Crews who build power lines and work on steep forest slopes carry steel, cement and tools uphill on foot, or pay for a helicopter. They need an electric cargo hexacopter that lifts one slung load at a time from a small clearing, flies a few minutes and puts it down where nobody can drive.

Two or three people bring it in a van, set it up by hand and fly load after load. One of them hooks the load on while standing at the aircraft, so the rotors must be made safe both there and from a distance. A second operator at the far end must be able to drop the load. The load must stay on if power fails, must still be releasable with the rotors cut off, and must be releasable by hand with no batteries fitted. The failure of one battery must leave the aircraft able to land with its load. It works outdoors in dust, wet grass and light rain.

This is a premium product: mass and dependability come before cost. The maker is a small aircraft workshop with machining, sheet, tube, plastics, printing and bonding. Its suppliers cast, forge, mould, extrude, coat and build electronics. Neither it nor they laminate carbon fibre.

| Item | Target or limit |
|---|---|
| Yearly volume | 60 |
| Payload on the hook | 49 kg |
| Aircraft with batteries | 40 kg |
| Take-off mass | 93 kg at most |
| Loaded hover | 6 minutes (0.1 h) |
| Power in loaded hover | 13.9 kW |
| Battery voltage (existing chargers) | 51.8 V |
| Height, standing | 820 mm at most |
| Width over turning blades | 3.2 m at most |
| Width packed for the van | 1.4 m at most |
| Sling ring to be taken | 10 mm round wire |
| Proof load on the hook | 3 times payload |
| Hard landing without load, fit to fly on | 1.5 m/s |

# The design

**1. What the load cases ask**

- Take-off at 93 kg is 93 × 9.81 = 912 N, or 152 N a rotor in hover. For climb and gusts I want about 250 N a rotor, and I size the structure for 265 N.
- The payload pulls 481 N on the hook; proof load is 3 × 481 = 1,443 N.
- 13.9 kW at 51.8 V is 268 A.
- The brief asks for a 1.5 m/s landing. I size the gear for 2 m/s, because the energy grows with the square of the speed.

**2. Propellers as large as the folded arms allow**

Ideal hover power at 152 N is about 1.48 kW for a 36-inch disc, so six need 8.9 kW, and blades and drives together may lose a third of the 13.9 kW. With 32-inch discs the ideal figure is already 10 kW. A 40-inch propeller would fit the 3.2 m span, but its arms would be 102 mm longer. Hanging folded, they would reach the floor. Moving the folds out by that much makes the packed width 1.47 m.

So the propellers are 914 mm, with motor axes 942.5 mm from the centre. That leaves 28 mm between discs.

**3. Arms that fold down, so that thrust shuts the joint**

Folding sideways fails on geometry: neighbouring folds stand 467 mm apart and each rotor is 475.5 mm beyond its fold, so a folded pod would land on the next joint. Folding down about a level pin works, and leaves 92 mm under the pod.

The pin lies 32 mm below the arm's axis. Thrust presses the butting faces together above it and pulls on the pin: 265 N × 0.4755 m = 126 N m, over about 52 mm, is 2.4 kN. A 6 mm shoulder screw in double shear sees 43 MPa.

The lock on top carries only the arm's weight, on the ground and in the jolt of a landing. It is an M10 screw with a 60° cone, whose seat is offset 0.2 mm to draw the faces shut. Four turns free the arm. Conical washers on the pin give friction to keep a freed arm from dropping, but not yet enough, as the trade-offs below show.

**4. Aluminium arms between two decks**

With no carbon available, arms are 6061 and hinge halves 7075. The outer tube is 40 × 2 mm: 265 N × 427.5 mm at the hinge's mouth, over 2,160 mm³, gives 52 MPa. Each root arm is 40 mm square where two 3 mm decks clamp it, and turned round toward the hinge. Countersunk screws stop it slipping between the decks.

**5. Direct drive, and a motor that lifts off whole**

Loaded hover takes about 5.8 N m at 3,150 rpm; 250 N takes 9.6 N m at 4,100 rpm. A 96 × 26 mm outrunner gives 7.8 N m continuously and 11 N m at peak, so no gearbox is needed. Two 6002 bearings sit in one bore inside the stator. The post's lip takes the thrust through the upper one.

The speed controller lies on the housing floor below. One opening in the lid lets the motor leave with its leads and plug, once the port cover and four screws are out.

The blades hinge on steel bushes. Their bolts tighten on metal, and washers set the friction.

**6. A hook hung from the legs, not from a plate alone**

The simple carrier is the 4 mm keel plate alone, spanning the 467 mm between hangers. At proof load it would sag about 26 mm. I put two 8 mm frames of 7075, 30 mm deep in the middle, under it. They carry hook and batteries from the plate to the hangers on the legs. The front frame takes 105/145 of the proof load, which bends it by 114 N m: about 150 MPa at the screw hole in mid-span, against a yield of some 480 MPa.

**7. A release that needs no power to stay shut**

The ring hangs on a jaw concentric with the hook's pin, so the load goes into the cheeks and not the servo. An 8 mm crank and its link stand in line when shut. At stall the servo's 7.5 N m puts 940 N into the link when the crank is square to it, and far more near the dead centre, for which pins and bushes must still be worked out. Bushes in both cheeks take this force, and the servo gives torque only. A hand lever on the crank opens the hook with no batteries fitted.

**8. Two batteries, either of which must carry the hover**

One large pack would be a single fault. Two packs of 18 Ah hold 2 × 18 × 51.8 = 1.86 kWh. Used down to a fifth, that is 1.49 / 13.9 h = 6.4 minutes. One pack rated 15 C would give 270 A against 268 A, and sag uses that up. So the packs are rated 20 C, or 18 × 20 = 360 A; the 300 A plugs then set the limit, at 46.3 V. I allow 5.4 kg for each pack. A 20 C pack may weigh more, so the supplier's must be weighed.

They lie on 6 mm of impact foam. Skids and legs are 7075, with 10 mm of foam round both ends of each skid.

**9. Leads, stops and a steady flight controller**

- Each pack has two 25 mm² leads behind a rear leg to a solid-state main switch. A heavy-copper circuit board feeds six arms through 6 mm² leads.
- Without fuses, a short in one arm could trip the main switch and stop all six rotors. So each arm has a 100 A fuse, soldered to the board ahead of its socket. An arm draws 96 A at peak. Full packs give 14 × 4.2 = 58.8 V, and the fuses are rated 75 V. Main switch and packs are ordered with trips slower than these fuses.
- Inside each root arm the leads are twisted, which gives the slack for folding. The harness is tested on the bench and drawn in from the hub.
- A toggle at the front of the carrier and the remote stop lie in series; either tells the main switch to cut all rotors. The release has its own feed ahead of the switch, and the second operator has a separate radio link to the flight controller, to drop the load.
- The flight controller and its plate, about 0.17 kg, sit on four gel mounts of 0.8 N/mm. They bounce at about 22 Hz, but the plate's highest mode is 27 Hz, and mounts calm only what lies above 1.41 × 27 = 38 Hz. The rotors shake at 36 Hz in empty hover, so softer mounts or a heavier plate must be worked out.

**Making 60 a year**

- Decks, tray, frames and cheeks: laser-cut, with threads and reamed holes added in jigs; the cheeks are also bent. No dies.
- Tubes, root arms and clamps: sawn from tube or profile, then drilled, turned or slit.
- Hinge halves, housings and propeller hubs: milled; 360 a year does not repay dies.
- Motor base, cap, shaft and crank: turned, with bearing seats cut in one chucking.
- Canopy and belly: vacuum-formed ABS with 3° draft, on cheap moulds.
- Lamp lens: moulded polycarbonate. Battery rim and port covers: printed.
- Bought: blades in balanced pairs, stators and magnets, bearings, controllers, radios, main switch, fuses, servo, packs, plugs and fasteners.

**Assembly and service**

1. Screw root arms to the lower deck; add main switch, posts and belly.
2. Bring each landing-gear side up through the belly.
3. Build the carrier on the bench, slide it in from behind, and screw it between the hangers. Add the brace.
4. Fit upper deck, power board and avionics.
5. Bond the inner hinge halves; add outer halves, tubes and locks.
6. Fit pods and harnesses, then motors.
7. Test without propellers; then fit propellers, canopy and packs.

Packs come out after two thumb screws and a plug each; a motor after its port cover, four screws and one plug.

**Check against the brief**

| Target | Verdict |
|---|---|
| 49 kg payload | To be tested; 6 × 250 = 1,500 N against 912 N |
| Aircraft 40 kg | Missed: 44 kg, the price of aluminium; does the buyer accept that? |
| Take-off 93 kg | To be tested by weighing; 44 + 49 = 93 kg, with nothing spare, so any added mass must come off arms and decks |
| 6 minutes | To be tested; 6.4 worked |
| 13.9 kW | To be tested |
| 51.8 V | Met |
| Height 820 mm | Not shown: 819 mm at the blade bolts as drawn, but 1 mm must cover the tolerances of foam, legs and arms; add these up and shorten the legs to suit; to be measured on each aircraft |
| 3.2 m over blades | Met: 2.80 m |
| 1.4 m packed | Met: 1.26 m, blades folded along the arms |
| 10 mm ring | Met: 12 mm throat |
| Proof load | To be tested |
| 1.5 m/s landing | To be tested; limit estimated at 2 m/s; missed on one slipping skid |
| Landing on one battery | To be tested; one pack gives 360 A and its plugs carry 300 A, enough down to 13,900 / 300 = 46.3 V, which the pack must hold in loaded hover when only a fifth full; that fifth, 0.19 kWh, lasts 48 s, so the height and distance from which it can still land must be worked out |
| Two stops; hook shut without power | Hook met by the dead centre, to be tested under vibration. Stops not shown: both act through one solid-state main switch, which can fail closed, so it needs a second cut-off or a check before each start |
| Hook opened by hand | To be tested under load; 3.2 N m on the 41 mm lever is 78 N, plus the servo's drag |
| Second operator drops the load | To be tested for range |
| Release with rotors cut off | To be tested at full load |
| Dust, wet grass and light rain | To be tested; the folds and the belly's leg openings are unsealed, so the power board must be coated |
| Set up by two or three people | To be tried; 44 − 10.8 = 33 kg without packs, 17 kg each for two; arms and packs need no tools |
| 60 a year, premium | Volume suits the processes; not costed |

Trade-offs I accept or must still mend:

- Fold friction is an estimated 16 N m against 14 N m from the arm's weight, so each joint must be set and checked. Dirt could let an arm fall on a hand, so the joint must hold at least 28 N m, twice what the arm's weight asks. It misses that. With these friction washers it takes 5 × 28 / 16 = 8.8 kN on the pin, for which pin, springs and ears must be worked out anew.
- A dry release at full load needs about 3.2 N m of the servo's rated 3.7 N m.
- If the main switch or a pack trips before an arm's fuse blows, a short in that arm can still stop all six rotors. The fuse must be tested to break a dead short on full packs, and to do it first; landing with that rotor dead must be tested too.
- A landing on one slipping skid is good for only about 0.6 m/s by estimate. Slopes put one down first: a rear brace and stronger legs must be worked out for 1.5 m/s.
- Gear and packs must be inspected after any landing harder than 1.5 m/s.

The model that follows has neither the stronger fold joint nor the stronger gear yet. Both hold up its release, as do the mass they add, the open points on rotor stops, hook linkage and flight controller mounts, and the tests of packs and fuses.

design.py (build123d, millimetres) builds the pieces and their assembly, and ends with product, the parts list, where each made piece names the folder of its shop programs. Its other words: bodies: what moves as one, the first standing still; joins: how the copies of a body hold; joints: a tree, each at 0 in the pose drawn; stops: copies that meet at the end of a range; loops: pins that close a linkage; cables: drawn only; order: each copy with the way it comes from, and how far; show: about six seconds of the product at work; carries: the load of its use; yearly: how many are made in a year; spec: the ratings, loads, sizes and flows of such a product; drives: what moves each axis; tools: tool points with their payload; balances: it walks, flies, swims or balances. Part 1 of 4:

FILE: design.py
"""Heavy-lift cargo hexacopter: 93 kg at take-off, 49 kg on the hook. The nose points to -y."""
from collections import defaultdict, namedtuple
from functools import cache
from math import atan2, cos, exp, radians, sin, sqrt, tan

from build123d import *

# Screws without a lock nut have thread locker, or a nylon patch next to plastics; only the motor shafts' are listed as joins

# ---------------------------------------------------------------- layout
ARMS = (0, 60, 120, 180, 240, 300)
ARM_Z, MOTOR_R, FOLD_R = 679, 942.5, 467
ROTOR_HEADING = (94, 150, 26, 86, 151, 38)   # each blade line, from +x
HANDLE_HEADING = (40, 20, 335, 75, 350, 205)
BLADE_SWING = {"1a": 3, "3b": -2, "4a": -1, "4b": 2, "6b": -4}
TUBE_D, TUBE_BORE, TUBE_LENGTH = 40, 36, 512
BOND = 0.1

# ---------------------------------------------------------------- root arm and decks
ROOT_SQUARE, ROOT_CORNER, ROOT_START = 40, 2, 95
ROOT_BORE = 34                               # runs on through the fold
ROOT_TAPER, ROOT_TAPER_D = (215, 400), 56    # square turns round between these radii
ROOT_SCREWS = [(x, y) for x in (108, 156) for y in (-16, 16)]
DECK_T = 3
DECK_Z = ARM_Z - ROOT_SQUARE / 2 - DECK_T
UPPER_Z = ARM_Z + ROOT_SQUARE / 2
UPPER_REACH, UPPER_WAIST, WELL_PLAY, LEAD_HOLE_D = 166, 110, 3, 60   # the power board lifts out through the well
POST_D, POST_LENGTH = 8, 45
DECK_POST_R = 100
BELLY_POSTS = [(0, -126), (-52, 68), (52, 68), (-62, 0), (62, 0)]
BOARD_APOTHEM, BOARD_T, BOARD_LIFT, BOARD_SCREW_R = 70, 2, 10, 70
SOCKET_R, SOCKET_PITCH, SOCKET_REACH = 46, 10.9, 24.6   # XT90PW sockets
ARM_FUSE, ARM_FUSE_R = (15, 10, 6), 34       # between the terminal bushes and each socket's plus pin
INLETS = [(x, y) for x in (-10, 10) for y in (-13, 13)]   # over the main switch's posts, plus toward the nose
INLET_D, INLET_COLLAR, INLET_DROP = 10, (14, 3), 0.5      # soldered bushes take the screws' force off the laminate
SOCKET_PINS = [(SOCKET_R, s * SOCKET_PITCH / 2) for s in (1, -1)]
MAIN_W, MAIN_Y, MAIN_H, MAIN_FOOT = 76, (-40, 142), 30, 4   # the main switch hangs under the lower deck
MAIN_SCREWS = [(x, y) for x in (-30, 30) for y in (-30, 126)]
MAIN_PLUG_Y, MAIN_Z = 120, DECK_Z - MAIN_FOOT - MAIN_H / 2
# the gel mounts stand close round the flight controller, on a bridge over the well: all six modes of its plate lie
# between 11 and 27 Hz, under the rotors' 36 Hz in empty hover and 52 Hz with the full load
SHELF, DAMPER_D, DAMPER_H = (76, 196, 2), 10, 10
DAMPERS = [(x, y) for x in (-18, 18) for y in (-41, 41)]
BRIDGE, BRIDGE_WINDOW = (56, 191, 2), (32, 60)
BRIDGE_SCREWS = [(x, y) for x in (-22, 22) for y in (-90, 90)]
LEAD_SLOT, LEAD_SLOT_Y = (30, 10), 54        # in bridge and plate
CONTROLLER, MODULE, RECEIVER, COMPASS = (54, 72, 11), (54, 40, 16), (46, 26, 12), (26, 20, 8)
MODULE_AT, SUPPLY_AT, RECEIVER_Y = (168, 82), (12, 151), -156
COMPASS_Y = -214                             # in the nose, as far from the motors' leads as the canopy allows
ANTENNA_R, ANTENNA = 285, (44, 12)

# ---------------------------------------------------------------- canopy and belly
SEAM_Z, SEAM_GAP, SHELL_T, SHELL_DRAFT = 662, 0.6, 2, 3
PLAN = [(0, -257), (52, -246), (102, -212), (150, -150), (186, -76), (204, 0), (212, 90),
        (217, 180), (212, 250), (188, 294), (150, 302), (112, 272), (70, 220), (0, 196)]
CANOPY_H, CANOPY_BAND, CANOPY_FULL = 54, 21, (8, 2.4)
# x, y, rise and the two spreads of each swell; each is mirrored
SWELLS = {"crown": (0, 0, 10, 70, 120), "ear": (160, 264, 27, 54, 58), "ridge": (156, -25, 21, 52, 115), "tail": (0, 215, -12, 105, 55)}
CANOPY_RINGS = (0.997, 0.985, 0.962, 0.93, 0.89, 0.84, 0.78, 0.71, 0.63, 0.54, 0.45, 0.36, 0.27, 0.18, 0.1, 0.04)
BELLY_H = SEAM_Z - DECK_Z + POST_LENGTH + SHELL_T
BELLY_BAND, BELLY_FLAT = 10, 0.6
SKIRT = 10                                   # runs on past the rim, and is trimmed
NOTCH_PLAY, NOTCH_CORNER, NOTCH_R = 1.5, 6, (160, 380)   # the notches have the round corners of a long cutter
NOTCH_ENDS = {0: (190, 194.5, 196), 60: (338, 338, 323), 300: (219, 214, 206)}   # the canopy is cut back to these radii across an arm; mirrored
LEG_OPENING = [(86, -101), (160, -101), (182, -20), (182, 144), (86, 144)]   # lets the battery plugs through
RIM_SCREWS, RIM_SCREW_Z = (0, 0.105, 0.2, 0.35, 0.585, 1), 5.5   # shares of the way from nose to tail; height over the seam
BRACKET_T, BRACKET_W, BRACKET_FOOT, BRACKET_RISE, BRACKET_HOLE = 2, 12, 17, 10, 11
RIM_WASHER, RIM_GAP = 1.3, 1                 # a rubber washer, and the gap that it is squeezed into

# ---------------------------------------------------------------- arm fold, about the middle of its butting faces
SLEEVE_AF, SLEEVE_CHAMFER, SLEEVE_LENGTH = 48, 13, 48
INNER_FLOOR, OUTER_FLOOR = 12, 5
PIVOT_X, PIVOT_Z, PIVOT_D = -8, -32, 6
KNUCKLE_W, KNUCKLE_LENGTH, KNUCKLE_Z = 37, 22, -44
EAR_R, EAR_LENGTH = 7, 18
FRICTION_T, CONE_WASHER = 1, (14, 6.4, 1.7)  # 5 kN on the ears holds the arm with 16 N m, against 14 from its weight
PIVOT_SCREW = (10, 4.5, 50, 5, 9.5)          # ISO 7379: head across and high, shoulder, thread and its length
TONGUE_W, TONGUE_Z, TONGUE_BACK, TONGUE_PLAY, LOCK_X = 18, 35, 12, 0.7, -7.5
LOCK_THREAD, LOCK_TIP_R, LOCK_TIP_Z, LOCK_HEAD_D = 10, 1.5, 19, 15
LOCK_CONE, LOCK_DRAW, LOCK_PILOT_D = 60, 0.2, 4   # the cone's seat lies inboard of the screw, which draws the faces shut from 3 degrees
LOCK_RING, LOCK_RING_GAP = (9.5, 3), 2.5     # an O-ring under the head brakes the screw against shaking
LOCK_TURNS, LOCK_TURNS_OUT = 4, 7.5          # until the arm is free; until the screw is off its thread
HANDLE_D, HANDLE_LENGTH, HANDLE_Z = 5, 48, 42
GUARD_WALL, GUARD_LENGTH = 2, 4              # edge guards for the leads
CONDUIT_D, CONDUIT_X = 15, (-80, 20)         # a slit corrugated sheath keeps the leads out of the butting faces
GUIDE_BORE, GUIDE_LENGTH = 18, 10            # it is fast in the outer half, and slides in the inner one
# Each arm's harness is made up and tested on the bench, and drawn in from the hub by its arm plug, which needs a hole of 22.4: the bores are 34, the pod's
# holes 24. Sheath, guide, the fold's edge guard and the pod's grommet are split, and close round the leads afterwards; they come out again at the open fold and pod.
SPLIT = 0.3
TWIST_R, TWIST_SPAN, TWIST_TURNS = 13, (130, 370), 3   # the leads' slack: they are twisted together inside the root arm
SLEEVE_SCREW_X, FOLD_RANGE = 41, 90

# ---------------------------------------------------------------- pod, about the crossing of arm and motor axes
TUBE_END = FOLD_R + OUTER_FLOOR + TUBE_LENGTH - MOTOR_R
CLAMP_X, CLAMP_D, SADDLE_W, SADDLE_Z = (-43, 52), 48, 36, 29
LUG_W, LUG_Z, LUG_END, SLIT, PINCH_X, PINCH_Z = 16, -34, 37, 2, (-28, 18), -28
LUG_CHAMFER = 8
POD_SCREW_X, LENS_SCREW_X = (0, 18), 47
LEAD_X, LEAD_D = 28, 24                      # through tube, clamp and housing; lets the arm plug through
SADDLE_SCREWS = [(x, y) for x in (-35, 15) for y in (-13, 13)]
HOUSING_X, HOUSING_W, HOUSING_Z, HOUSING_CORNER = (-74, 49), 57, 56, 5
NOSE_X, NOSE_Z = -87, 40
HOUSING_WALL, FLOOR_Z, POCKET_R, POCKET_BEVEL = 3.5, 33, 4.5, 8
SHOULDER, SHOULDER_T = ((34, HOUSING_W / 2), (18, 42)), 4   # under the motor, on each side
BASE_SCREWS = [(x, y) for x in (-11, 11) for y in (-35.5, 35.5)]   # from below, through the shoulders
LID_SCREWS = [(x, y) for x in (-82, 44.5) for y in (-24, 24)]
COVER_SCREWS = [(-81, y) for y in (-13, 13)]
ESC_X, ESC_W, ESC_H, ESC_LUG, ESC_PAD = (-70, 14), 48, 12, 3.5, 0.5   # its metal base lies on the housing's floor
ESC_SCREWS = [(x, y) for x in (-65.5, 9.5) for y in (-20, 20)]
# the controller's plugs go in from above: x, y, length, width and height of each
ESC_PLUGS = {"Phase plug": (-63.5, 0, 12, 24, 17), "Arm plug": (1, 0, 16, 20, 9.5), "Lamp plug": (5, 13.3, 8, 5.4, 6)}
ESC_SOCKET_DEPTH, ESC_LEAD_Z = 8, 50.5
# the lid has one opening from the port to the motor's notch: a motor goes down into it, and lifts off, with its leads and plug
PORT, LID_T = ((-70.5, -56.5), 34, 3), 2
PHASE_NOTCH, PHASE_PLAY = (-30, 29, 6.5), 0.2   # its end, width and corner radius; the lid's opening is so much larger
PHASE_WINDOW, PHASE_GROMMET_T, PHASE_GROMMET_Z = ((-43.5, -33), 17.5, 2.5), 4, 55.5   # the motor's grommet shuts the opening up to the port's cover
GROMMET_WALL, GROMMET_RIM = 1.3, (27, 1.5)
COVER_X, COVER_W, COVER_H, COVER_WALL = (NOSE_X, -54), 40, 8, 2.4
LENS_D, LENS_RISE, LENS_FLANGE, LENS_TAB, LENS_PAD_GAP = 54, 4, 4, (24, -35), 0.8
LENS_DOME_R, LENS_BULB_R, LENS_H, LENS_WALL = 20, 13, 19, 2.8
SPIGOT, SPIGOT_BORE = 10, 36
LAMP_D, LAMP_T, LAMP_SEAT = 35.4, 1.6, -1    # the board is bonded all round against a ledge, which seals the lamp
LAMP_PADS = (-3, 3)

# ---------------------------------------------------------------- motor
BEARING_BORE, BEARING_D, BEARING_W = 15, 32, 9           # 6002
BASE_Z = HOUSING_Z + LID_T
BASE_D, BASE_T, BASE_PILOT, POST_SEAT_D = 90, 5, (40, 1.7), 50   # air enters between the base and the bell's skirt
STATOR_Z, STATOR_H, STATOR_D, SLOTS, COIL_RISE = 68, 26, 96, 36, 3
CIRCLIP_Z, CIRCLIP_T, CIRCLIP_GROOVE = BASE_Z + 1, 1.2, (33.7, 1.3)   # DIN 472
BEARING_Z = (65, 87)
LIP_Z = BEARING_Z[1] + BEARING_W
RING_D, RING_BORE, RING_Z = 104, 101, (61, 98)
MAGNETS, MAGNET_BORE, MAGNET_H = 42, 97, STATOR_H + 1
CAP_D, CAP_RIM_Z, CAP_Z, FLANGE_Z, FLANGE_D, FLANGE_T = 105, 105, 109, 104, 39, 5
VENTS, VENT_W, VENT_Z, VANE_R = 12, 16, 102.6, 34   # the vanes between these slots fan air up through the windings
TOP_RPM = 4100                               # 250 N and 9.6 N m; loaded hover takes 3150 rpm, 150 N and 5.8 N m
CAP_SEAT_D, PILOT_D, PROP_CIRCLE = 14, 12, 31
PROP_SCREWS = [(PROP_CIRCLE / 2 * cos(radians(a)), PROP_CIRCLE / 2 * sin(radians(a))) for a in (45, 135, 225, 315)]
RETAINER_T, PRELOAD_GAP = 3, 2               # a wave washer, 3 high when free, preloads both bearings

# ---------------------------------------------------------------- propeller, 36 inch; the blades are bought in balanced pairs
HINGE_R, HUB_W, HUB_FLOOR, HUB_WINDOW = 35, 30, 6, 31
BLADE_ROOT_R, BLADE_ROOT_T, BLADE_SHANK, BLADE_PLAY, BLADE_RANGE = 15, 12, 18, 0.3, 91
# each bolt is tightened on a steel bush, whose ends sit in hub and plate; a wave washer gives the blade its friction,
# and the two acetal washers are picked by thickness to leave it its gap
BUSH_D, BUSH_SEAT, BOLT_HOLE_D, WASHER_D, WASHER_T, WAVE_GAP = 10, 2, 6.2, 28, 1, 0.7
NUT_POCKET_D = 13                            # in the rotor cap, for the bolts' lock nuts
NUT_SEAT_D, NUT_SEAT = 16, 2                 # spot faces under the hub, so that the bolts stand well out of their lock nuts
STACK = BLADE_ROOT_T + 2 * WASHER_T + WAVE_GAP
PLATE_Z, PLATE_T, RIB_H, RIB_W = CAP_Z + HUB_FLOOR + STACK, 4, 3, 14
# from the hinge: station, leading and trailing edge, pitch, drop of the face, thickness, edge land
BLADE_ROWS = [(BLADE_SHANK, 15, -15, 0, -6, 12, 12), (31, 17, -18, 5, -5.6, 11, 7), (48, 22, -27, 12, -4.6, 8.8, 2.8), (72, 28, -39, 16, -3.2, 6.8, 1),
              (100, 30, -44, 17, -2.8, 6.2, 0.8), (135, 28, -38, 16.5, -2.6, 5.8, 0.8), (175, 25, -30, 15.5, -2.8, 5.4, 0.8), (220, 22, -26, 14, -3.2, 4.9, 0.8),
              (270, 19, -23, 13, -4.1, 4.3, 0.8), (320, 16, -20, 12, -5.2, 3.7, 0.8), (365, 13, -18, 11, -6.3, 3, 0.8), (400, 9, -16, 10, -7.2, 2.3, 0.8),
              (422, 3, -14, 9, -7.8, 1.6, 0.8)]

# ---------------------------------------------------------------- landing gear; heights along a leg are from the skid's axis
SKID_X, SKID_D, SKID_LENGTH, FOOT_D, FOOT_LENGTH = 364, 20, 568, 40, 165
GEAR_WALL, SKID_WALL = 1.5, 2                # legs, skids, side plates, hangers and cross frames of 7075 spring back from a landing at 2 m/s
SKID_Z = FOOT_D / 2
LEG_Y, LEG_D, LEG_LEAN = 75, 22, 21.5
LEG_TOP = (DECK_Z - SKID_Z) / cos(radians(LEG_LEAN))
LEG_ENDS, LEG_BOLTS, CROSS_HOLE_D = (14, 674), (32, 650), 4.3
TEE_W, TEE_H = 28, 46
SOCKET_BLOCK, SOCKET_BOSS, SOCKET_HEIGHTS = (35, 45), 28, (638, 665)
SOCKET_SCREWS = [(x, y) for x in (-9, 9) for y in (-17, 17)]
COLLAR_FACE, COLLAR_W, COLLAR_H, COLLAR_EAR, COLLAR_PINCH, COLLAR_SCREW_Y = 16, 33, 20, (14, 20), -15.5, 12
PLATE_STOCK = 3
SIDE_COLLAR, TRAY_COLLAR, RADIO_COLLAR = 176, 296, 510
SIDE_OUTLINE = [(-163, 134), (-120, 146), (-85, 136), (-25, 158), (34, 146), (46, 88), (30, 62), (84, 68), (93, 160), (93, 196), (-60, 204), (-163, 198)]
SIDE_HOLES = [(-146, 152), (-146, 184), (-100, 152), (-100, 188), (-72, 152), (-43, 168), (63, 152)]   # for accessories
BRACE_Y, BRACE_AT, BRACE_D, BRACE_END_D, BRACE_END_LENGTH, BRACE_SOCKET = -117, 168, 15, 22, 32, 14
RADIO, RADIO_AT, RADIO_SCREW_X = (40, 46, 26), 31, 15   # on the inner side of the left rear leg

# ---------------------------------------------------------------- tray and packs
TRAY_Z, TRAY_T = 304, 4
KEEL_Z = TRAY_Z - POST_LENGTH - TRAY_T
TRAY_OUTLINE = [(125, -125), (160, -118), (198, -92), (218, -58), (223, -25), (223, 25), (218, 58), (198, 92), (160, 118), (132, 140), (126, 206)]
KEEL_OUTLINE = [(66, -121), (110, -99), (134, -62), (134, 62), (116, 182), (68, 202)]
TRAY_POSTS = [(x, y) for x in (-63, 63) for y in (-113, 193)]
# Two cross frames run from hanger to hanger under the keel plate, and carry packs and hook to the legs; the tray only lies on their arms
FRAME_Y, FRAME_T = (-40, 105), 8
FRAME_DEPTH, FRAME_HEEL = 30, 116            # under the keel plate, and out to where the lower edge rises; aluminium needs this depth
FRAME_KNEE, FRAME_FILLET = 119, 6            # each arm rises beside a pack, through a notch in the keel plate
FRAME_ARM_X, FRAME_ARM_DEPTH = 176, 30       # from here on it runs level, under the tray
FRAME_HOLES = [(24, -15, 16), (50, -15, 16), (76, -15, 16), (186, 34, 14), (144, 27, 20)]   # x, height over the keel's underside, diameter; mirrored
FRAME_KEEL_X, FRAME_TRAY_X = (-100, 0, 100), (126, 200)   # screws
HANGER_T, HANGER_Y, HANGER_HEIGHTS, HANGER_SCREWS = 8, (-93, 113), (284, 314), (294, 307)   # a flat bar on two collars; heights along the leg
PACK_W, PACK_Y, PACK_H, PACK_CORNER = 110, (-100, 180), 88, 8   # 2.7 litres for 932 Wh
PACK_PLAY, DIVIDER_T = 1.5, 3                # on each side of a pack
PACK_X = DIVIDER_T / 2 + PACK_PLAY + PACK_W / 2
# The packs lie on polyurethane impact foam, which gives at 3.4 kN and adds 4 mm of stroke: a landing at 2 m/s puts 5 kN on the frames
PACK_PAD_T = 6
PACK_WINDOW, PACK_WINDOW_AT = (52, 84, 12), (72, 46)   # in keel plate and pad, between the frames
PACK_Z = KEEL_Z + TRAY_T + PACK_PAD_T
BAY_RIM_H, BAY_WALL, BAY_LIP, BAY_LEAD_IN = 15, 2.5, 2, 2.5
BAY_LUG, BAY_LUG_X = (20, 12, 3), 40         # width, reach and floor of the rim's four lugs
PACK_PLUG, PACK_PLUG_NOSE, PACK_PLUG_PITCH = (44, 38, 20), (14, 32, 14), 16   # at both ends of a battery lead
PACK_PLUG_Y, PACK_PLUG_Z, PACK_PLUG_DROP = 108, 325, 5   # the plug has room to sink with its pack
GRIP_AT, GRIP_T = 570, 4                     # along a rear leg
GRIPPED = [(9, 101, 10), (13, 113, 10), (13, 124, 3), (20, 124, 5)]   # leads: beside the leg, y, diameter
KEEPER_W, KEEPER_SCREWS = 36, (-113, 193)
KEEPER_FOAM, KEEPER_FOAM_GAP = 8, 5
KEEPER_LIFT = PACK_Z + PACK_H + KEEPER_FOAM_GAP - TRAY_Z - TRAY_T
ACCESSORY_D, TRAY_LEAD, TRAY_LEAD_D = 6, (180, 48), 12   # a lead and its plug climb through one wider hole on each side
TRAY_GROMMET_WALL, FRAME_GROMMET_WALL = 3.3, 7.3          # round a lead of 5
SHORT_SLOTS = [(163, -72), (163, 8)]
SWITCH_Y = -111

# ---------------------------------------------------------------- cargo release, under the keel plate
HOOK_Z, HOOK_T, HOOK_HUB, HOOK_JAW, HOOK_ROOT, HOOK_CROWN = -28, 6, 8.5, (27, 37), -16, 2
HOOK_SEAT, HOOK_RAMP, HOOK_REACH = 4, 8, 15   # degrees of concentric seat; then a ramp falls away to the tip, which scoops a low ring up
TAIL_R, TAIL_ANGLE, CRANK, LINK, LINK_SLOPE, LINK_W, LINK_T = 17, 70, 8, 58, 5, 9, 3
HOOK_PIN_D, LINK_PIN_D, RELEASE_RANGE = 8, 4, 170
CHEEK_Y, CHEEK_T, CHEEK_W, CHEEK_DEPTH, CHEEK_FLANGE = 10, 3, 52, 62, 18
THROAT_W, THROAT_FLARE = 12, 6               # a ring of 10 mm wire can swing 30 degrees fore and aft
CHEEK_SCREW_X, CHEEK_SCREW_Y = 16, 26
CRANK_DRUM, CRANK_JOURNAL, CRANK_PIN, CRANK_PLAY = 25, 10, 16, 0.1
CRANK_PIN_GRIP = 0.02                        # its hole is reamed so much under size; the link is bronze, and runs on it without a bush
CRANK_BUSH = (12, 18, 1)                     # outside, flange and its thickness
CRANK_HEX, CRANK_HEX_LENGTH = 8, 5.5         # the servo's socket lies on this hexagon with play, and gives torque only
LEVER_Y, LEVER_ANGLE = 19, -25               # a hand lever in front of the cheek works the hook when no pack is plugged in
SERVO_SPACER = (6, 3.2, 14)
SERVO, SERVO_OFFSET, SERVO_HOLES = (40, 20, 38), 10, (48, 10)   # standard servo
TAIL = Vector(TAIL_R * cos(radians(TAIL_ANGLE)), TAIL_R * sin(radians(TAIL_ANGLE)))
LINK_WAY = Vector(cos(radians(LINK_SLOPE)), sin(radians(LINK_SLOPE)))
SERVO_AXIS = TAIL - LINK_WAY * (LINK + CRANK)   # from the hook's pin: crank and link are in line when it is shut
SERVO_SCREWS = [(x * SERVO_HOLES[0] / 2 - SERVO_OFFSET, y * SERVO_HOLES[1] / 2) for x in (-1, 1) for y in (-1, 1)]

PITCH = {3: 0.5, 4: 0.7, 5: 0.8, 6: 1, 10: 1.5}
CLEAR = {3: 3.4, 4: 4.5, 5: 5.5, 6: 6.6}
UP, DOWN = (0, 0, 1), (0, 0, -1)
ON = (Align.CENTER, Align.CENTER, Align.MIN)
UNDER = (Align.CENTER, Align.CENTER, Align.MAX)
SIN_LEAN, COS_LEAN = sin(radians(LEG_LEAN)), cos(radians(LEG_LEAN))


# ================================================================ features that many pieces share
Bore = namedtuple("Bore", "at way d depth kind")


def holes(kind, d, depth, way, spots):
    """Holes of one size. kind: drill, ream, tap (through), blind (tapped, with a floor) or sink (for a countersunk screw)."""
    return [Bore(Vector(spot), Vector(way).normalized(), d, depth, kind) for spot in spots]


def level(spots, z):
    return [(x, y, z) for x, y in spots]


def polar(r, angle):
    return r * cos(radians(angle)), r * sin(radians(angle))


def turned_by(spots, angle):
    return [tuple(Vector(p).rotate(Axis.Z, angle))[:2] for p in spots]


def mirrored(half):
    return half + [(-x, y) for x, y in half[::-1]]


def core_depth(hole):
    """A blind thread's core is drilled on, for the tap's lead."""
    return hole.depth + 2 * PITCH[hole.d]


def cut_holes(bores):
    for hole in bores:
        with Locations(Plane(hole.at, z_dir=-hole.way)):
            if hole.kind == "sink":
                CounterSinkHole(CLEAR[hole.d] / 2, 1.12 * hole.d, hole.depth, 90)
                continue
            Cylinder(hole.d / 2, hole.depth, align=UNDER, mode=Mode.SUBTRACT)
            if hole.kind == "blind":
                Cylinder((hole.d - PITCH[hole.d]) / 2, core_depth(hole), align=UNDER, mode=Mode.SUBTRACT)


def outline(points, radius=0):
    with BuildSketch() as sketch:
        Polygon(*points, align=None)
        if radius:
            fillet(sketch.vertices(), radius)
    face = sketch.face()
    return face if face.normal_at().Z > 0 else -face


def span(x, width, radius):
    """A rounded rectangle between two stations."""
    return outline([(x[0], -width / 2), (x[1], -width / 2), (x[1], width / 2), (x[0], width / 2)], radius)


def spin(profile):
    """Revolves (radius, height) points about z."""
    revolve(Plane.XZ * outline(profile), Axis.Z)


def ring(outer, bore, length, edge=0):
    r, b = outer / 2, bore / 2
    if not edge:
        return [(b, 0), (r, 0), (r, length), (b, length)]
    return [(b, 0), (r - edge, 0), (r, edge), (r, length - edge), (r - edge, length), (b, length)]


def flange(t, angle, width, face):
    """Bends a flange up from the edge x = 0 of a sheet that lies on z = 0, at a radius of one thickness."""
    axis = Axis((0, 0, 2 * t), (0, -1, 0))
    revolve(Plane.YZ * outline([(-width / 2, 0), (width / 2, 0), (width / 2, t), (-width / 2, t)]), axis, angle)
    extrude(face.rotate(axis, angle), t)


def on_flange(t, angle, x, y, z=0):
    """A point of the flat flange, and its inward normal, once it is bent."""
    axis = Axis((0, 0, 0), (0, -1, 0))
    return (Vector(x, y, z - 2 * t).rotate(axis, angle) + Vector(0, 0, 2 * t)), Vector(UP).rotate(axis, angle)


# ================================================================ canopy and belly
@cache
def rim_line():
    return Edge.make_spline([Vector(p) for p in PLAN], [Vector(1, 0), Vector(-1, 0)], scale=False)


def rim_at(share):
    """A point of the seam and its outward normal; a negative share lies on the left."""
    point, way = rim_line().position_at(abs(share)), rim_line().tangent_at(abs(share))
    side = -1 if share < 0 else 1
    return Vector(side * point.X, point.Y), Vector(side * way.Y, -way.X)


def canopy_height(p):
    return CANOPY_H + sum(rise * exp(-((side * p.X - x) / wide) ** 2 - ((p.Y - y) / long) ** 2)
                          for x, y, rise, wide, long in SWELLS.values() for side in (-1, 1))


def skin(rings, height, band, wall):
    """A loft through rings, each (share of the plan, share of the rise over the drafted band); with a wall, the room inside it."""
    rim = [rim_at(k / 40) for k in range(-39, 41)]
    levels = [band - (band + SKIRT + wall) * k / 5 for k in range(5, -1, -1)]
    rows = [[p - n * z * tan(radians(SHELL_DRAFT)) + Vector(0, 0, z) for p, n in rim] for z in levels]
    for share, rise in rings:
        rows.append([p * share - n * (z := band + rise * (height(p * share) - band)) * tan(radians(SHELL_DRAFT)) * share ** 2 + Vector(0, 0, z) for p, n in rim])
    last = len(rows) - 1
    if wall:
        rows = [[p - (row[(j + 1) % len(row)] - row[j - 1]).cross(rows[min(i + 1, last)][j] - rows[max(i - 1, 0)][j]).normalized() * wall
                 for j, p in enumerate(row)] for i, row in enumerate(rows)]
    for i, z in ((0, -SKIRT - wall), (last, height(Vector()) - wall)):
        rows[i] = [Vector(p.X, p.Y, z) for p in rows[i]]
    return Solid.make_loft([Wire([Edge.make_spline(row, periodic=True, parameters=list(range(len(row) + 1)))]) for row in rows])


@cache
def canopy_skin(wall=0):
    n, m = CANOPY_FULL
    return skin([(s, (1 - s ** n) ** (1 / m)) for s in CANOPY_RINGS], canopy_height, CANOPY_BAND, wall)


@cache
def belly_skin(wall=0):
    rings = [(BELLY_FLAT + (1 - BELLY_FLAT) * cos(radians(a)), sin(radians(a))) for a in range(9, 91, 9)]
    return skin(rings, lambda p: BELLY_H, BELLY_BAND, wall)


def trim_skirt():
    with Locations((0, 0, SEAM_GAP / 2)):
        Box(800, 800, 3 * SKIRT, align=UNDER, mode=Mode.SUBTRACT)


def rim_seats():
    """For each canopy screw: where it bears on the shell, and the wall's outward normal."""
    seats = []
    for share in RIM_SCREWS + tuple(-s for s in RIM_SCREWS[1:-1]):
        point, normal = rim_at(share)
        seats.append((point - normal * RIM_SCREW_Z * tan(radians(SHELL_DRAFT)) + Vector(0, 0, RIM_SCREW_Z),
                      normal * cos(radians(SHELL_DRAFT)) + Vector(0, 0, sin(radians(SHELL_DRAFT)))))
    return seats


CANOPY_HOLES = [Bore(at + out * 0.5, -out, CLEAR[3], SHELL_T + 1.5, "drill") for at, out in rim_seats()]
NOTCH_W = ROOT_SQUARE + 2 * NOTCH_PLAY
BELLY_NOTCH = SEAM_Z - ARM_Z + NOTCH_W / 2


def canopy_notches():
    w = NOTCH_W / 2
    right = [turned_by([(near[0], -w), (NOTCH_R[1], -w), (NOTCH_R[1], w), (near[2], w), (near[1], 0)], angle) for angle, near in NOTCH_ENDS.items()]
    return [outline([(s * x, y) for x, y in corners], NOTCH_CORNER) for corners in right for s in (1, -1)]


def make_canopy():
    with BuildPart() as part:
        add(canopy_skin())
        add(canopy_skin(SHELL_T), mode=Mode.SUBTRACT)
        trim_skirt()
        extrude(canopy_notches(), 2 * CANOPY_H, mode=Mode.SUBTRACT)
        cut_holes(CANOPY_HOLES)
    return part.part


BELLY_HOLES = holes("drill", CLEAR[4], SHELL_T + 1, DOWN, level(BELLY_POSTS, BELLY_H))


def leg_openings():
    return [outline([(s * x, y) for x, y in LEG_OPENING], 12) for s in (-1, 1)]


def make_belly():
    """Modelled as it is formed, upside down."""
    with BuildPart() as part:
        add(belly_skin())
        add(belly_skin(SHELL_T), mode=Mode.SUBTRACT)
        trim_skirt()
        with BuildSketch():
            with PolarLocations(sum(NOTCH_R) / 2, len(ARMS)):
                Rectangle(NOTCH_R[1] - NOTCH_R[0], NOTCH_W)
        extrude(amount=BELLY_NOTCH, mode=Mode.SUBTRACT)
        extrude(leg_openings(), BELLY_H + 1, mode=Mode.SUBTRACT)
        cut_holes(BELLY_HOLES)
    return part.part


BRACKET_BEND = 90 + SHELL_DRAFT
BRACKET_EYE = (SEAM_Z + RIM_SCREW_Z - DECK_Z - DECK_T - (SHELL_T + RIM_GAP) * sin(radians(SHELL_DRAFT))
               - on_flange(BRACKET_T, BRACKET_BEND, 0, 0)[0].Z) / sin(radians(BRACKET_BEND))
BRACKET_SEAT, BRACKET_WAY = on_flange(BRACKET_T, BRACKET_BEND, BRACKET_EYE, 0)
BRACKET_HOLES = holes("tap", 3, BRACKET_T, BRACKET_WAY, [BRACKET_SEAT])


def make_canopy_bracket():
    with BuildPart() as part:
        extrude(span((-BRACKET_FOOT, 0), BRACKET_W, 0), BRACKET_T)
        flange(BRACKET_T, BRACKET_BEND, BRACKET_W, span((0, BRACKET_RISE), BRACKET_W, 0))
        cut_holes(holes("drill", CLEAR[3], BRACKET_T, UP, [(-BRACKET_HOLE, 0, 0)]) + BRACKET_HOLES)
    return part.part


def bracket_places():
    places = []
    for at, out in rim_seats():
        seat, way = at - out * (SHELL_T + RIM_GAP), Vector(out.X, out.Y).normalized()
        places.append(Location(Plane(Vector(seat.X, seat.Y, DECK_Z + DECK_T) - way * BRACKET_SEAT.X, way, UP)))
    return places


# ================================================================ hub
ARM_SCREWS = [p for a in ARMS for p in turned_by(ROOT_SCREWS, a)]
DECK_POSTS = [polar(DECK_POST_R, a + 30) for a in ARMS]
BOARD_SCREWS = [polar(BOARD_SCREW_R, a + 30) for a in ARMS]
LEG_TOP_X = SKID_X - LEG_TOP * SIN_LEAN
LEG_SCREWS = [(s * LEG_TOP_X + x, t * LEG_Y + y) for s in (-1, 1) for t in (-1, 1) for x, y in SOCKET_SCREWS]
BRACKET_SCREWS = [tuple((at * Pos(-BRACKET_HOLE, 0)).position)[:2] for at in bracket_places()]
# the arms' screws are countersunk, so that the arms cannot slip between the decks
DECK_HOLES = holes("tap", 3, DECK_T, DOWN, level(BRACKET_SCREWS + BOARD_SCREWS, DECK_T)) + holes("sink", 4, DECK_T, UP, level(ARM_SCREWS, 0))
UPPER_HOLES = holes("tap", 3, DECK_T, DOWN, level(BRIDGE_SCREWS, DECK_T)) + holes("sink", 4, DECK_T, DOWN, level(ARM_SCREWS, DECK_T))
DECK_WINDOWS = [(s * x, y, d) for s in (-1, 1) for x, y, d in ((160, 138, 54), (152, 44, 28), (52, -180, 44))] + [(-38, SUPPLY_AT[1], 28)]


def make_lower_deck():
    corners = [(at * Pos(0, y)).position for at in bracket_places() for y in (-BRACKET_W, BRACKET_W)]
    with BuildPart() as part:
        extrude(outline([(p.X, p.Y) for p in sorted(corners, key=lambda p: atan2(p.Y, p.X))], 4), DECK_T)
        with BuildSketch():
            Circle(LEAD_HOLE_D / 2)
            for x, y, d in DECK_WINDOWS:
                with Locations((x, y)):
                    Circle(d / 2)
            with Locations(DECK_POSTS + LEG_SCREWS + BELLY_POSTS + MAIN_SCREWS):
                Circle(CLEAR[4] / 2)
        extrude(amount=DECK_T, mode=Mode.SUBTRACT)
        cut_holes(DECK_HOLES)
    return part.part


def make_upper_deck():
    lobe = [(UPPER_REACH, -ROOT_SQUARE / 2 - 4), (UPPER_REACH, ROOT_SQUARE / 2 + 4), polar(UPPER_WAIST, 30)]
    with BuildPart() as part:
        extrude(outline([p for a in ARMS for p in turned_by(lobe, a)], 8), DECK_T)
        with BuildSketch():
            add(outline(board_corners(WELL_PLAY), 8))
            with Locations(DECK_POSTS):
                Circle(CLEAR[4] / 2)
        extrude(amount=DECK_T, mode=Mode.SUBTRACT)
        cut_holes(UPPER_HOLES)
    return part.part


def make_shelf():
    with BuildPart() as part:
        with BuildSketch():
            RectangleRounded(SHELF[0], SHELF[1], 8)
            with GridLocations(0, 2 * LEAD_SLOT_Y, 1, 2):
                SlotOverall(*LEAD_SLOT, mode=Mode.SUBTRACT)
            with Locations(DAMPERS):
                Circle(CLEAR[3] / 2, mode=Mode.SUBTRACT)
        extrude(amount=SHELF[2])
    return part.part


BRIDGE_HOLES = holes("tap", 3, BRIDGE[2], DOWN, level(DAMPERS, BRIDGE[2]))


def make_well_bridge():
    with BuildPart() as part:
        with BuildSketch():
            RectangleRounded(BRIDGE[0], BRIDGE[1], 4)
            RectangleRounded(*BRIDGE_WINDOW, 8, mode=Mode.SUBTRACT)
            with GridLocations(0, 2 * LEAD_SLOT_Y, 1, 2):
                SlotOverall(*LEAD_SLOT, mode=Mode.SUBTRACT)
            with Locations(BRIDGE_SCREWS):
                Circle(CLEAR[3] / 2, mode=Mode.SUBTRACT)
        extrude(amount=BRIDGE[2])
        cut_holes(BRIDGE_HOLES)
    return part.part


def post_cuts(length):
    """A post's outline, and the threads in its ends."""
    return ring(POST_D, 0, length, 0.4), holes("blind", 4, 9.5, UP, [(0, 0, 0)]) + holes("blind", 4, 9.5, DOWN, [(0, 0, length)])


def make_post():
    return turned(*post_cuts(POST_LENGTH))


def make_deck_post():
    return turned(*post_cuts(ROOT_SQUARE))


def board_corners(play=0):
    return [polar((BOARD_APOTHEM + play) / cos(radians(30)), a + 30) for a in ARMS]


def make_power_board():
    with BuildPart() as part:
        extrude(outline(board_corners()), BOARD_T)
        for d, spots in ((3.2, BOARD_SCREWS), (INLET_D + 0.1, INLETS), (3.8, [p for a in ARMS for p in turned_by(SOCKET_PINS, a)])):
            cut_holes(holes("drill", d, BOARD_T, UP, level(spots, 0)))
    return part.part


def sleeve_screws(x, outer):
    """Where the cross screws meet a hinge half's shoulders and the outer half's sides, and the way they point."""
    seats = [((SLEEVE_AF - SLEEVE_CHAMFER) / sqrt(2), a) for a in (45, 135)] + [(SLEEVE_AF / 2, a) for a in (0, 180)] * outer
    return [(Vector(x, *polar(r, a)), -Vector(0, *polar(1, a))) for r, a in seats]


def tube_pins(x, outer):
    return [Bore(Vector(x, 0, 0) - way * TUBE_D / 2, way, 4.1, 4, "drill") for _, way in sleeve_screws(0, outer)]


# along z, from the hub's centre; x is up and y lies against the arm's own y
ROOT_END = FOLD_R - INNER_FLOOR
ROOT_CUT = [(ROOT_TAPER_D / 2, ROOT_TAPER[0]), (TUBE_D / 2, ROOT_TAPER[1]), (TUBE_D / 2, ROOT_END - 0.5), (TUBE_D / 2 - 0.5, ROOT_END)]
ROOT_HOLES = [h for s in (-1, 1) for h in holes("blind", 4, 8.1, (-s, 0, 0), [(s * ROOT_SQUARE / 2, y, x) for x, y in ROOT_SCREWS])]
ROOT_HOLES += [h._replace(at=Vector(h.at.Z, h.at.Y, h.at.X), way=Vector(h.way.Z, h.way.Y, 0)) for h in tube_pins(FOLD_R - SLEEVE_SCREW_X, False)]


def root_section():
    with BuildSketch() as sketch:
        RectangleRounded(ROOT_SQUARE, ROOT_SQUARE, ROOT_CORNER)
        Circle(ROOT_BORE / 2, mode=Mode.SUBTRACT)
    return sketch.face()


def make_root_arm():
    with BuildPart() as part:
        extrude(Pos(0, 0, ROOT_START) * root_section(), ROOT_END - ROOT_START)
        revolve(Plane.XZ * outline([(0, ROOT_START), (ROOT_TAPER_D / 2, ROOT_START), *ROOT_CUT, (0, ROOT_END)]), Axis.Z, mode=Mode.INTERSECT)
        cut_holes(ROOT_HOLES)
    return part.part


# ================================================================ arm fold
HALF_AF = SLEEVE_AF / 2


def sleeve(side):
    """The eight-sided socket of a hinge half, which runs from x = 0 to that side."""
    flat = HALF_AF - SLEEVE_CHAMFER
    octagon = [p for a in range(0, 360, 90) for p in turned_by([(HALF_AF, -flat), (HALF_AF, flat)], a)]
    extrude(Plane.YZ * outline(octagon), side * SLEEVE_LENGTH)


def sleeve_bore(side, floor):
    seat = (TUBE_D + BOND) / 2
    bore = [(0, 0), (ROOT_BORE / 2, 0), (ROOT_BORE / 2, floor), (seat, floor), (seat, SLEEVE_LENGTH - 0.5), (seat + 0.5, SLEEVE_LENGTH), (0, SLEEVE_LENGTH)]
    revolve(outline([(side * x, r) for r, x in bore]), Axis.X, mode=Mode.SUBTRACT)


def sleeve_holes(side):
    return [Bore(at, way, 4, 5.5, "tap") for at, way in sleeve_screws(side * SLEEVE_SCREW_X, side > 0)]


EAR_GAP = KNUCKLE_W + 2 * FRICTION_T
CONE_SLOPE = tan(radians(LOCK_CONE / 2))
LOCK_SEAT_R = LOCK_TIP_R + (HALF_AF - LOCK_TIP_Z) * CONE_SLOPE + LOCK_DRAW   # at its mouth
KNUCKLE_PIN = holes("ream", PIVOT_D, KNUCKLE_W, (0, -1, 0), [(PIVOT_X, KNUCKLE_W / 2, PIVOT_Z)])
LOCK_SEAT = holes("drill", LOCK_PILOT_D, HALF_AF - ROOT_BORE / 2 + 0.5, DOWN, [(LOCK_X - LOCK_DRAW, 0, HALF_AF)])
EAR_PIN = holes("ream", PIVOT_D, SLEEVE_AF, (0, -1, 0), [(PIVOT_X, HALF_AF, PIVOT_Z)])
LOCK_NUT = holes("tap", LOCK_THREAD, TONGUE_Z - HALF_AF, DOWN, [(LOCK_X, 0, TONGUE_Z)])


def make_inner_hinge():
    knuckle = [(0, -HALF_AF), (0, KNUCKLE_Z), (-14, KNUCKLE_Z), (-KNUCKLE_LENGTH, PIVOT_Z), (-KNUCKLE_LENGTH, -HALF_AF)]
    with BuildPart() as part:
        sleeve(-1)
        Box(KNUCKLE_LENGTH, SLEEVE_AF, HALF_AF, align=(Align.MAX, Align.CENTER, Align.MAX))
        extrude(Plane.XZ * outline(knuckle), KNUCKLE_W / 2, both=True)
        sleeve_bore(-1, INNER_FLOOR)
        with Locations(LOCK_SEAT[0].at):
            CounterSinkHole(LOCK_PILOT_D / 2, LOCK_SEAT_R, LOCK_SEAT[0].depth, LOCK_CONE)
        cut_holes(KNUCKLE_PIN + sleeve_holes(-1))
    return part.part


def make_outer_hinge():
    with BuildPart() as part:
        with BuildSketch(Plane.XZ):
            with BuildLine():
                Polyline((PIVOT_X, PIVOT_Z + EAR_R), (0, PIVOT_Z + EAR_R), (0, 0), (EAR_LENGTH, 0), (EAR_LENGTH, -HALF_AF - 3), (0, PIVOT_Z - EAR_R), (PIVOT_X, PIVOT_Z - EAR_R))
                CenterArc((PIVOT_X, PIVOT_Z), EAR_R, 90, 180)
            make_face()
        extrude(amount=HALF_AF, both=True)
        with Locations((0, 0, -HALF_AF)):
            Box(2 * SLEEVE_LENGTH, EAR_GAP, HALF_AF, align=UNDER, mode=Mode.SUBTRACT)
        with BuildSketch(Plane.XY.offset(HALF_AF)):
            add(span((LOCK_X, TONGUE_BACK), TONGUE_W, 0))
            with Locations((LOCK_X, 0)):
                Circle(TONGUE_W / 2)
        extrude(amount=TONGUE_Z - HALF_AF)
        with Locations((-HALF_AF / 2, 0, HALF_AF)):
            Box(HALF_AF, SLEEVE_AF, TONGUE_PLAY, align=ON, mode=Mode.SUBTRACT)
        sleeve(1)
        sleeve_bore(1, OUTER_FLOOR)
        cut_holes(EAR_PIN + LOCK_NUT + sleeve_holes(1))
    return part.part


def clevis_pin(d, grip, head, groove, clip):
    """A headed pin for a DIN 6799 clip; its head bears on z = 0."""
    r, end = d / 2, grip + clip + 0.05
    return [(0, -head[1]), (head[0] / 2 - 0.3, -head[1]), (head[0] / 2, 0.3 - head[1]), (head[0] / 2, 0), (r, 0), (r, grip), (groove / 2, grip),
            (groove / 2, end), (r, end), (r, end + 1), (r - 0.3, end + 1.3), (0, end + 1.3)]


def turned(profile, bores=()):
    with BuildPart() as part:
        spin(profile)
        cut_holes(bores)
    return part.part


HOOK_GRIP, LINK_GRIP = 2 * (CHEEK_Y + CHEEK_T) + 0.2, HOOK_T + LINK_T + 0.5
HOOK_PIN = clevis_pin(HOOK_PIN_D + 0.03, HOOK_GRIP, (12, 2), 6, 0.7)
LINK_PIN = clevis_pin(LINK_PIN_D - 0.15, LINK_GRIP, (7, 1.5), 3.2, 0.65)

# the cone wedges against the outboard side of its seat, while the head stays clear
LOCK_THREAD_Z, LOCK_HEAD_Z = (LOCK_TIP_Z + (LOCK_THREAD / 2 - LOCK_TIP_R) / CONE_SLOPE, TONGUE_Z + 1), TONGUE_Z + LOCK_RING_GAP
LOCK_PROFILE = [(0, LOCK_TIP_Z), (LOCK_TIP_R, LOCK_TIP_Z), (LOCK_THREAD / 2, LOCK_THREAD_Z[0]), (LOCK_THREAD / 2, LOCK_HEAD_Z),
                (LOCK_HEAD_D / 2, LOCK_HEAD_Z), (LOCK_HEAD_D / 2, HANDLE_Z + 3.5), (LOCK_HEAD_D / 2 - 1, HANDLE_Z + 4.5), (0, HANDLE_Z + 4.5)]
LOCK_HOLES = holes("ream", HANDLE_D, LOCK_HEAD_D, (-1, 0, 0), [(LOCK_HEAD_D / 2, 0, HANDLE_Z)])
HANDLE_PROFILE = ring(HANDLE_D + 0.03, 0, HANDLE_LENGTH, 0.8)


def make_lock_screw():
    return turned(LOCK_PROFILE, LOCK_HOLES)


def make_lock_handle():
    return turned(HANDLE_PROFILE)


TUBE_MOTOR = TUBE_LENGTH - TUBE_END
TUBE_HOLES = tube_pins(SLEEVE_SCREW_X - OUTER_FLOOR, True) + holes("drill", LEAD_D, 8, DOWN, [(TUBE_MOTOR + LEAD_X, 0, TUBE_D / 2)])
TUBE_HOLES += [h for s in (-1, 1) for h in holes("drill", 4.1, 4, (0, -s, 0), [(TUBE_MOTOR + x, s * TUBE_D / 2, 0) for x in POD_SCREW_X])]


def make_arm_tube():
    with BuildPart() as part:
        with BuildSketch(Plane.YZ):
            Circle(TUBE_D / 2)
            Circle(TUBE_BORE / 2, mode=Mode.SUBTRACT)
        extrude(amount=TUBE_LENGTH)
        cut_holes(TUBE_HOLES)
    return part.part


# ================================================================ pod
def pod_section():
    with BuildSketch() as sketch:
        Circle(CLAMP_D / 2)
        add(span((-SADDLE_W / 2, SADDLE_W / 2), 2 * SADDLE_Z, 1) & Pos(0, SADDLE_Z) * Rectangle(CLAMP_D, 2 * SADDLE_Z, mode=Mode.PRIVATE))
        add(outline([(-LUG_W / 2, 0), (-LUG_W / 2, LUG_Z), (LUG_W / 2, LUG_Z), (LUG_W / 2, 0)], 1))
        Circle(TUBE_D / 2 + 0.02, mode=Mode.SUBTRACT)
    return sketch.face()


def pinch_holes(width, spots):
    """A screw across a slit at y = 0: clear on the head's side, tapped in the other."""
    jaw = (width - SLIT) / 2
    return (holes("drill", CLEAR[4], jaw + 0.2, (0, 1, 0), [(x, -width / 2, z) for x, z in spots])
            + holes("tap", 4, jaw + 0.2, (0, -1, 0), [(x, width / 2, z) for x, z in spots]))


CLAMP_HOLES = pinch_holes(LUG_W, [(x, PINCH_Z) for x in PINCH_X]) + holes("blind", 4, 7.2, DOWN, level(SADDLE_SCREWS, SADDLE_Z))
CLAMP_HOLES += holes("drill", LEAD_D, 14, DOWN, [(LEAD_X, 0, SADDLE_Z)])

CLAMP_HOLES += [h for s in (-1, 1) for d, at in ((4, POD_SCREW_X), (3, [LENS_SCREW_X]))
                for h in holes("tap", d, 4.5, (0, -s, 0), [(x, s * CLAMP_D / 2, 0) for x in at])]


def make_pod_clamp():
    with BuildPart() as part:
        extrude(Plane.YZ.offset(CLAMP_X[0]) * pod_section(), CLAMP_X[1] - CLAMP_X[0])
        extrude(Pos(0, 0, -CLAMP_D / 2) * span((LUG_END, CLAMP_X[1]), CLAMP_D, 0), LUG_Z, mode=Mode.SUBTRACT)
        extrude(Plane.XZ * Pos(CLAMP_X[0], LUG_Z) * outline([(0, 0), (LUG_CHAMFER, 0), (0, LUG_CHAMFER)]), LUG_W, both=True, mode=Mode.SUBTRACT)
        Box(2 * CLAMP_X[1], SLIT, -LUG_Z, align=UNDER, mode=Mode.SUBTRACT)
        cut_holes(CLAMP_HOLES)
    return part.part


HOUSING_HOLES = (holes("drill", CLEAR[4], SHOULDER_T, DOWN, level(BASE_SCREWS, HOUSING_Z)) + holes("blind", 3, 7.5, DOWN, level(COVER_SCREWS + LID_SCREWS, HOUSING_Z))
                 + holes("drill", LEAD_D, FLOOR_Z - SADDLE_Z, DOWN, [(LEAD_X, 0, FLOOR_Z)]))
FLOOR_HOLES = holes("sink", 4, FLOOR_Z - SADDLE_Z, DOWN, level(SADDLE_SCREWS, FLOOR_Z)) + holes("tap", 3, FLOOR_Z - SADDLE_Z, DOWN, level(ESC_SCREWS, FLOOR_Z))


def housing_top():
    side = mirrored(list(SHOULDER))
    with BuildSketch() as sketch:
        add(span((NOSE_X, HOUSING_X[1]), HOUSING_W, HOUSING_CORNER))
        add(outline(side + turned_by(side, 180)))
        fillet(sketch.vertices().filter_by(lambda v: abs(v.X) < SHOULDER[0][0] + 1), 10)
    return sketch.face()


def make_housing():
    with BuildPart() as part:
        extrude(Pos(0, 0, SADDLE_Z) * span(HOUSING_X, HOUSING_W, HOUSING_CORNER), NOSE_Z - SADDLE_Z)
        extrude(Pos(0, 0, NOSE_Z) * span((NOSE_X, HOUSING_X[1]), HOUSING_W, HOUSING_CORNER), HOUSING_Z - NOSE_Z)
        extrude(Pos(0, 0, HOUSING_Z) * housing_top(), -SHOULDER_T)
        back, front, w = HOUSING_X[0] + HOUSING_WALL, HOUSING_X[1] - HOUSING_WALL, HOUSING_W / 2 - HOUSING_WALL
        half = [(back, w), (front - POCKET_BEVEL, w), (front, w - POCKET_BEVEL)]
        extrude(Pos(0, 0, FLOOR_Z) * outline(half + [(x, -y) for x, y in half[::-1]], POCKET_R), HOUSING_Z - FLOOR_Z, mode=Mode.SUBTRACT)
        cut_holes(HOUSING_HOLES + FLOOR_HOLES)
    return part.part


def make_housing_lid():
    with BuildPart() as part:
        with BuildSketch():
            add(housing_top())
            end, width, radius = PHASE_NOTCH
            add([span(*PORT), span((PORT[0][0], end + PHASE_PLAY), width + 2 * PHASE_PLAY, radius + PHASE_PLAY)], mode=Mode.SUBTRACT)
            for d, spots in ((CLEAR[4], BASE_SCREWS), (CLEAR[3], COVER_SCREWS + LID_SCREWS), (BASE_PILOT[0] + 0.3, [(0, 0)])):
                with Locations(spots):
                    Circle(d / 2, mode=Mode.SUBTRACT)
        extrude(amount=LID_T)
    return part.part


def make_phase_grommet():
    """Opened at its slit to go round the three leads, and bonded into the notch of the motor's base."""
    end, width, radius = PHASE_NOTCH
    with BuildPart() as part:
        with BuildSketch() as sketch:
            add(span((COVER_X[1] - 0.2, end), width, 0))
            fillet(sketch.vertices().group_by(Axis.X)[-1], radius)
            add([span(*PHASE_WINDOW), span((PHASE_WINDOW[0][0], end), 1.5, 0)], mode=Mode.SUBTRACT)
        extrude(amount=PHASE_GROMMET_T)
    return part.part


COVER_SEAT = 4.5


def make_port_cover():
    with BuildPart() as part:
        extrude(span(COVER_X, COVER_W, HOUSING_CORNER), COVER_H)
        chamfer(part.edges().group_by(Axis.Z)[-1], 1)
        extrude(span((COVER_SCREWS[0][0] + 6, COVER_X[1] - COVER_WALL), COVER_W - 2 * COVER_WALL, 2), COVER_H - COVER_WALL, mode=Mode.SUBTRACT)
        with Locations(level(COVER_SCREWS, COVER_H)):
            CounterBoreHole(1.8, 3.3, COVER_H - COVER_SEAT)
    return part.part


LENS_X = CLAMP_X[1] + LENS_PAD_GAP
LENS_HOLES = [Bore(Vector(s * TUBE_D / 2, 0, LENS_SCREW_X - LENS_X), Vector(-s, 0, 0), 3.3, 4, "drill") for s in (-1, 1)]


def lens_face():
    with BuildSketch() as sketch:
        with Locations((0, LENS_RISE)):
            Circle(LENS_D / 2)
        add(outline([(-LENS_TAB[0] / 2, 0), (-LENS_TAB[0] / 2, LENS_TAB[1]), (LENS_TAB[0] / 2, LENS_TAB[1]), (LENS_TAB[0] / 2, 0)], 3))
    return sketch.face()


def lens_dome(wall):
    """The stepped dome over the flange; with a wall, the room inside it, down through the spigot."""
    r, bulb, top, step = LENS_DOME_R - wall, LENS_BULB_R - wall, LENS_H - wall, 9 - wall
    foot = [(SPIGOT_BORE / 2, -SPIGOT), (SPIGOT_BORE / 2 - 0.15, LAMP_SEAT), (r - 0.1, LAMP_SEAT)] if wall else [(r, LENS_FLANGE)]
    with BuildSketch(Plane.XZ) as sketch:
        Polygon((0, foot[0][1]), *foot, (r - 0.3, step), (bulb, step + 0.8), (bulb - 0.8, top), (0, top), align=None)
        corners = sketch.vertices()
        fillet(corners.filter_by(lambda v: v.X > 1 and v.Y == top), 6.5 - wall)
        fillet(sketch.vertices().filter_by(lambda v: v.Y == step), 3.2 - wall)
    return sketch.sketch


def lens_blank():
    with BuildPart() as part:
        extrude(lens_face(), LENS_FLANGE, taper=2)
        revolve(lens_dome(0), Axis.Z)
        spin([(0, 0), (TUBE_D / 2 - 0.15, 0), (TUBE_D / 2 - 0.3, -SPIGOT), (0, -SPIGOT)])
        revolve(lens_dome(LENS_WALL), Axis.Z, mode=Mode.SUBTRACT)
    return part.part


def make_lens():
    with BuildPart() as part:
        add(lens_blank())
        cut_holes(LENS_HOLES)
    return part.part


def make_lens_pad():
    """Cushions the lens on the clamp. It is no seal: the arm drains through the clamp's slit."""
    with BuildPart() as part:
        extrude(lens_face(), 1)
        Cylinder(TUBE_D / 2, 1, align=ON, mode=Mode.SUBTRACT)
    return part.part


def make_lamp_board():
    return turned(ring(LAMP_D, 0, LAMP_T))


# ================================================================ motor
SEAT_R, BASE_TOP, BASE_FOOT = BEARING_D / 2 + 0.01, LIP_Z + 2, BASE_Z - BASE_PILOT[1]   # H7: the upper bearing is bonded in, the lower one slides
BASE_PROFILE = [(SEAT_R + 0.5, BASE_FOOT), (BASE_PILOT[0] / 2 - 0.5, BASE_FOOT), (BASE_PILOT[0] / 2, BASE_FOOT + 0.5), (BASE_PILOT[0] / 2, BASE_Z),
                (BASE_D / 2 - 0.5, BASE_Z), (BASE_D / 2, BASE_Z + 0.5), (BASE_D / 2, BASE_Z + BASE_T), (POST_SEAT_D / 2 + 3, BASE_Z + BASE_T),
                (POST_SEAT_D / 2 + 3, STATOR_Z), (POST_SEAT_D / 2 - 0.02, STATOR_Z), (POST_SEAT_D / 2 - 0.02, BASE_TOP - 1), (POST_SEAT_D / 2 - 1, BASE_TOP),
                (SEAT_R - 1.5, BASE_TOP), (SEAT_R - 1.5, LIP_Z), (SEAT_R, LIP_Z), (SEAT_R, BASE_FOOT + 0.5)]
BASE_HOLES = holes("tap", 4, BASE_T, UP, level(BASE_SCREWS, BASE_Z))
BASE_NOTCH = ((-BASE_D, PHASE_NOTCH[0]), *PHASE_NOTCH[1:])   # for the phase leads
JOURNAL_R, SHAFT_FOOT, PILOT_TOP = BEARING_BORE / 2, BEARING_Z[0] + 0.3, CAP_Z + 4
CAP_SEAT_R = (CAP_SEAT_D + 0.04) / 2         # pressed into the cap
SHAFT_PROFILE = [(0, SHAFT_FOOT), (JOURNAL_R - 0.5, SHAFT_FOOT), (JOURNAL_R, SHAFT_FOOT + 0.5), (JOURNAL_R, LIP_Z), (9.5, LIP_Z), (9.5, FLANGE_Z - FLANGE_T),
                 (FLANGE_D / 2, FLANGE_Z - FLANGE_T), (FLANGE_D / 2, FLANGE_Z), (CAP_SEAT_R, FLANGE_Z), (CAP_SEAT_R, CAP_Z - 1), (CAP_SEAT_R - 0.3, CAP_Z - 0.4),
                 (PILOT_D / 2 - 0.02, CAP_Z - 0.4), (PILOT_D / 2 - 0.02, PILOT_TOP - 0.5), (PILOT_D / 2 - 0.5, PILOT_TOP), (0, PILOT_TOP)]
SHAFT_END = holes("blind", 6, 11, UP, [(0, 0, SHAFT_FOOT)])
SHAFT_HOLES = holes("tap", 4, FLANGE_T, DOWN, level(PROP_SCREWS, FLANGE_Z))
OUTER_SPACER = ring(BEARING_D - 0.1, BEARING_D - 5, BEARING_Z[0] - PRELOAD_GAP - CIRCLIP_Z - CIRCLIP_T, 0.3)
SPACER_LENGTH = BEARING_Z[1] - BEARING_Z[0] - BEARING_W
INNER_SPACER = ring(19, BEARING_BORE + 0.2, SPACER_LENGTH, 0.3)
RETAINER = ring(19, CLEAR[6], RETAINER_T, 0.3)
RING_PROFILE = [(RING_BORE / 2, RING_Z[0]), (RING_D / 2 - 0.8, RING_Z[0]), (RING_D / 2, RING_Z[0] + 2), (RING_D / 2, RING_Z[1]), (RING_BORE / 2, RING_Z[1])]
SPIGOT_R, CAP_FOOT = RING_BORE / 2 - 0.03, RING_Z[1] - 3
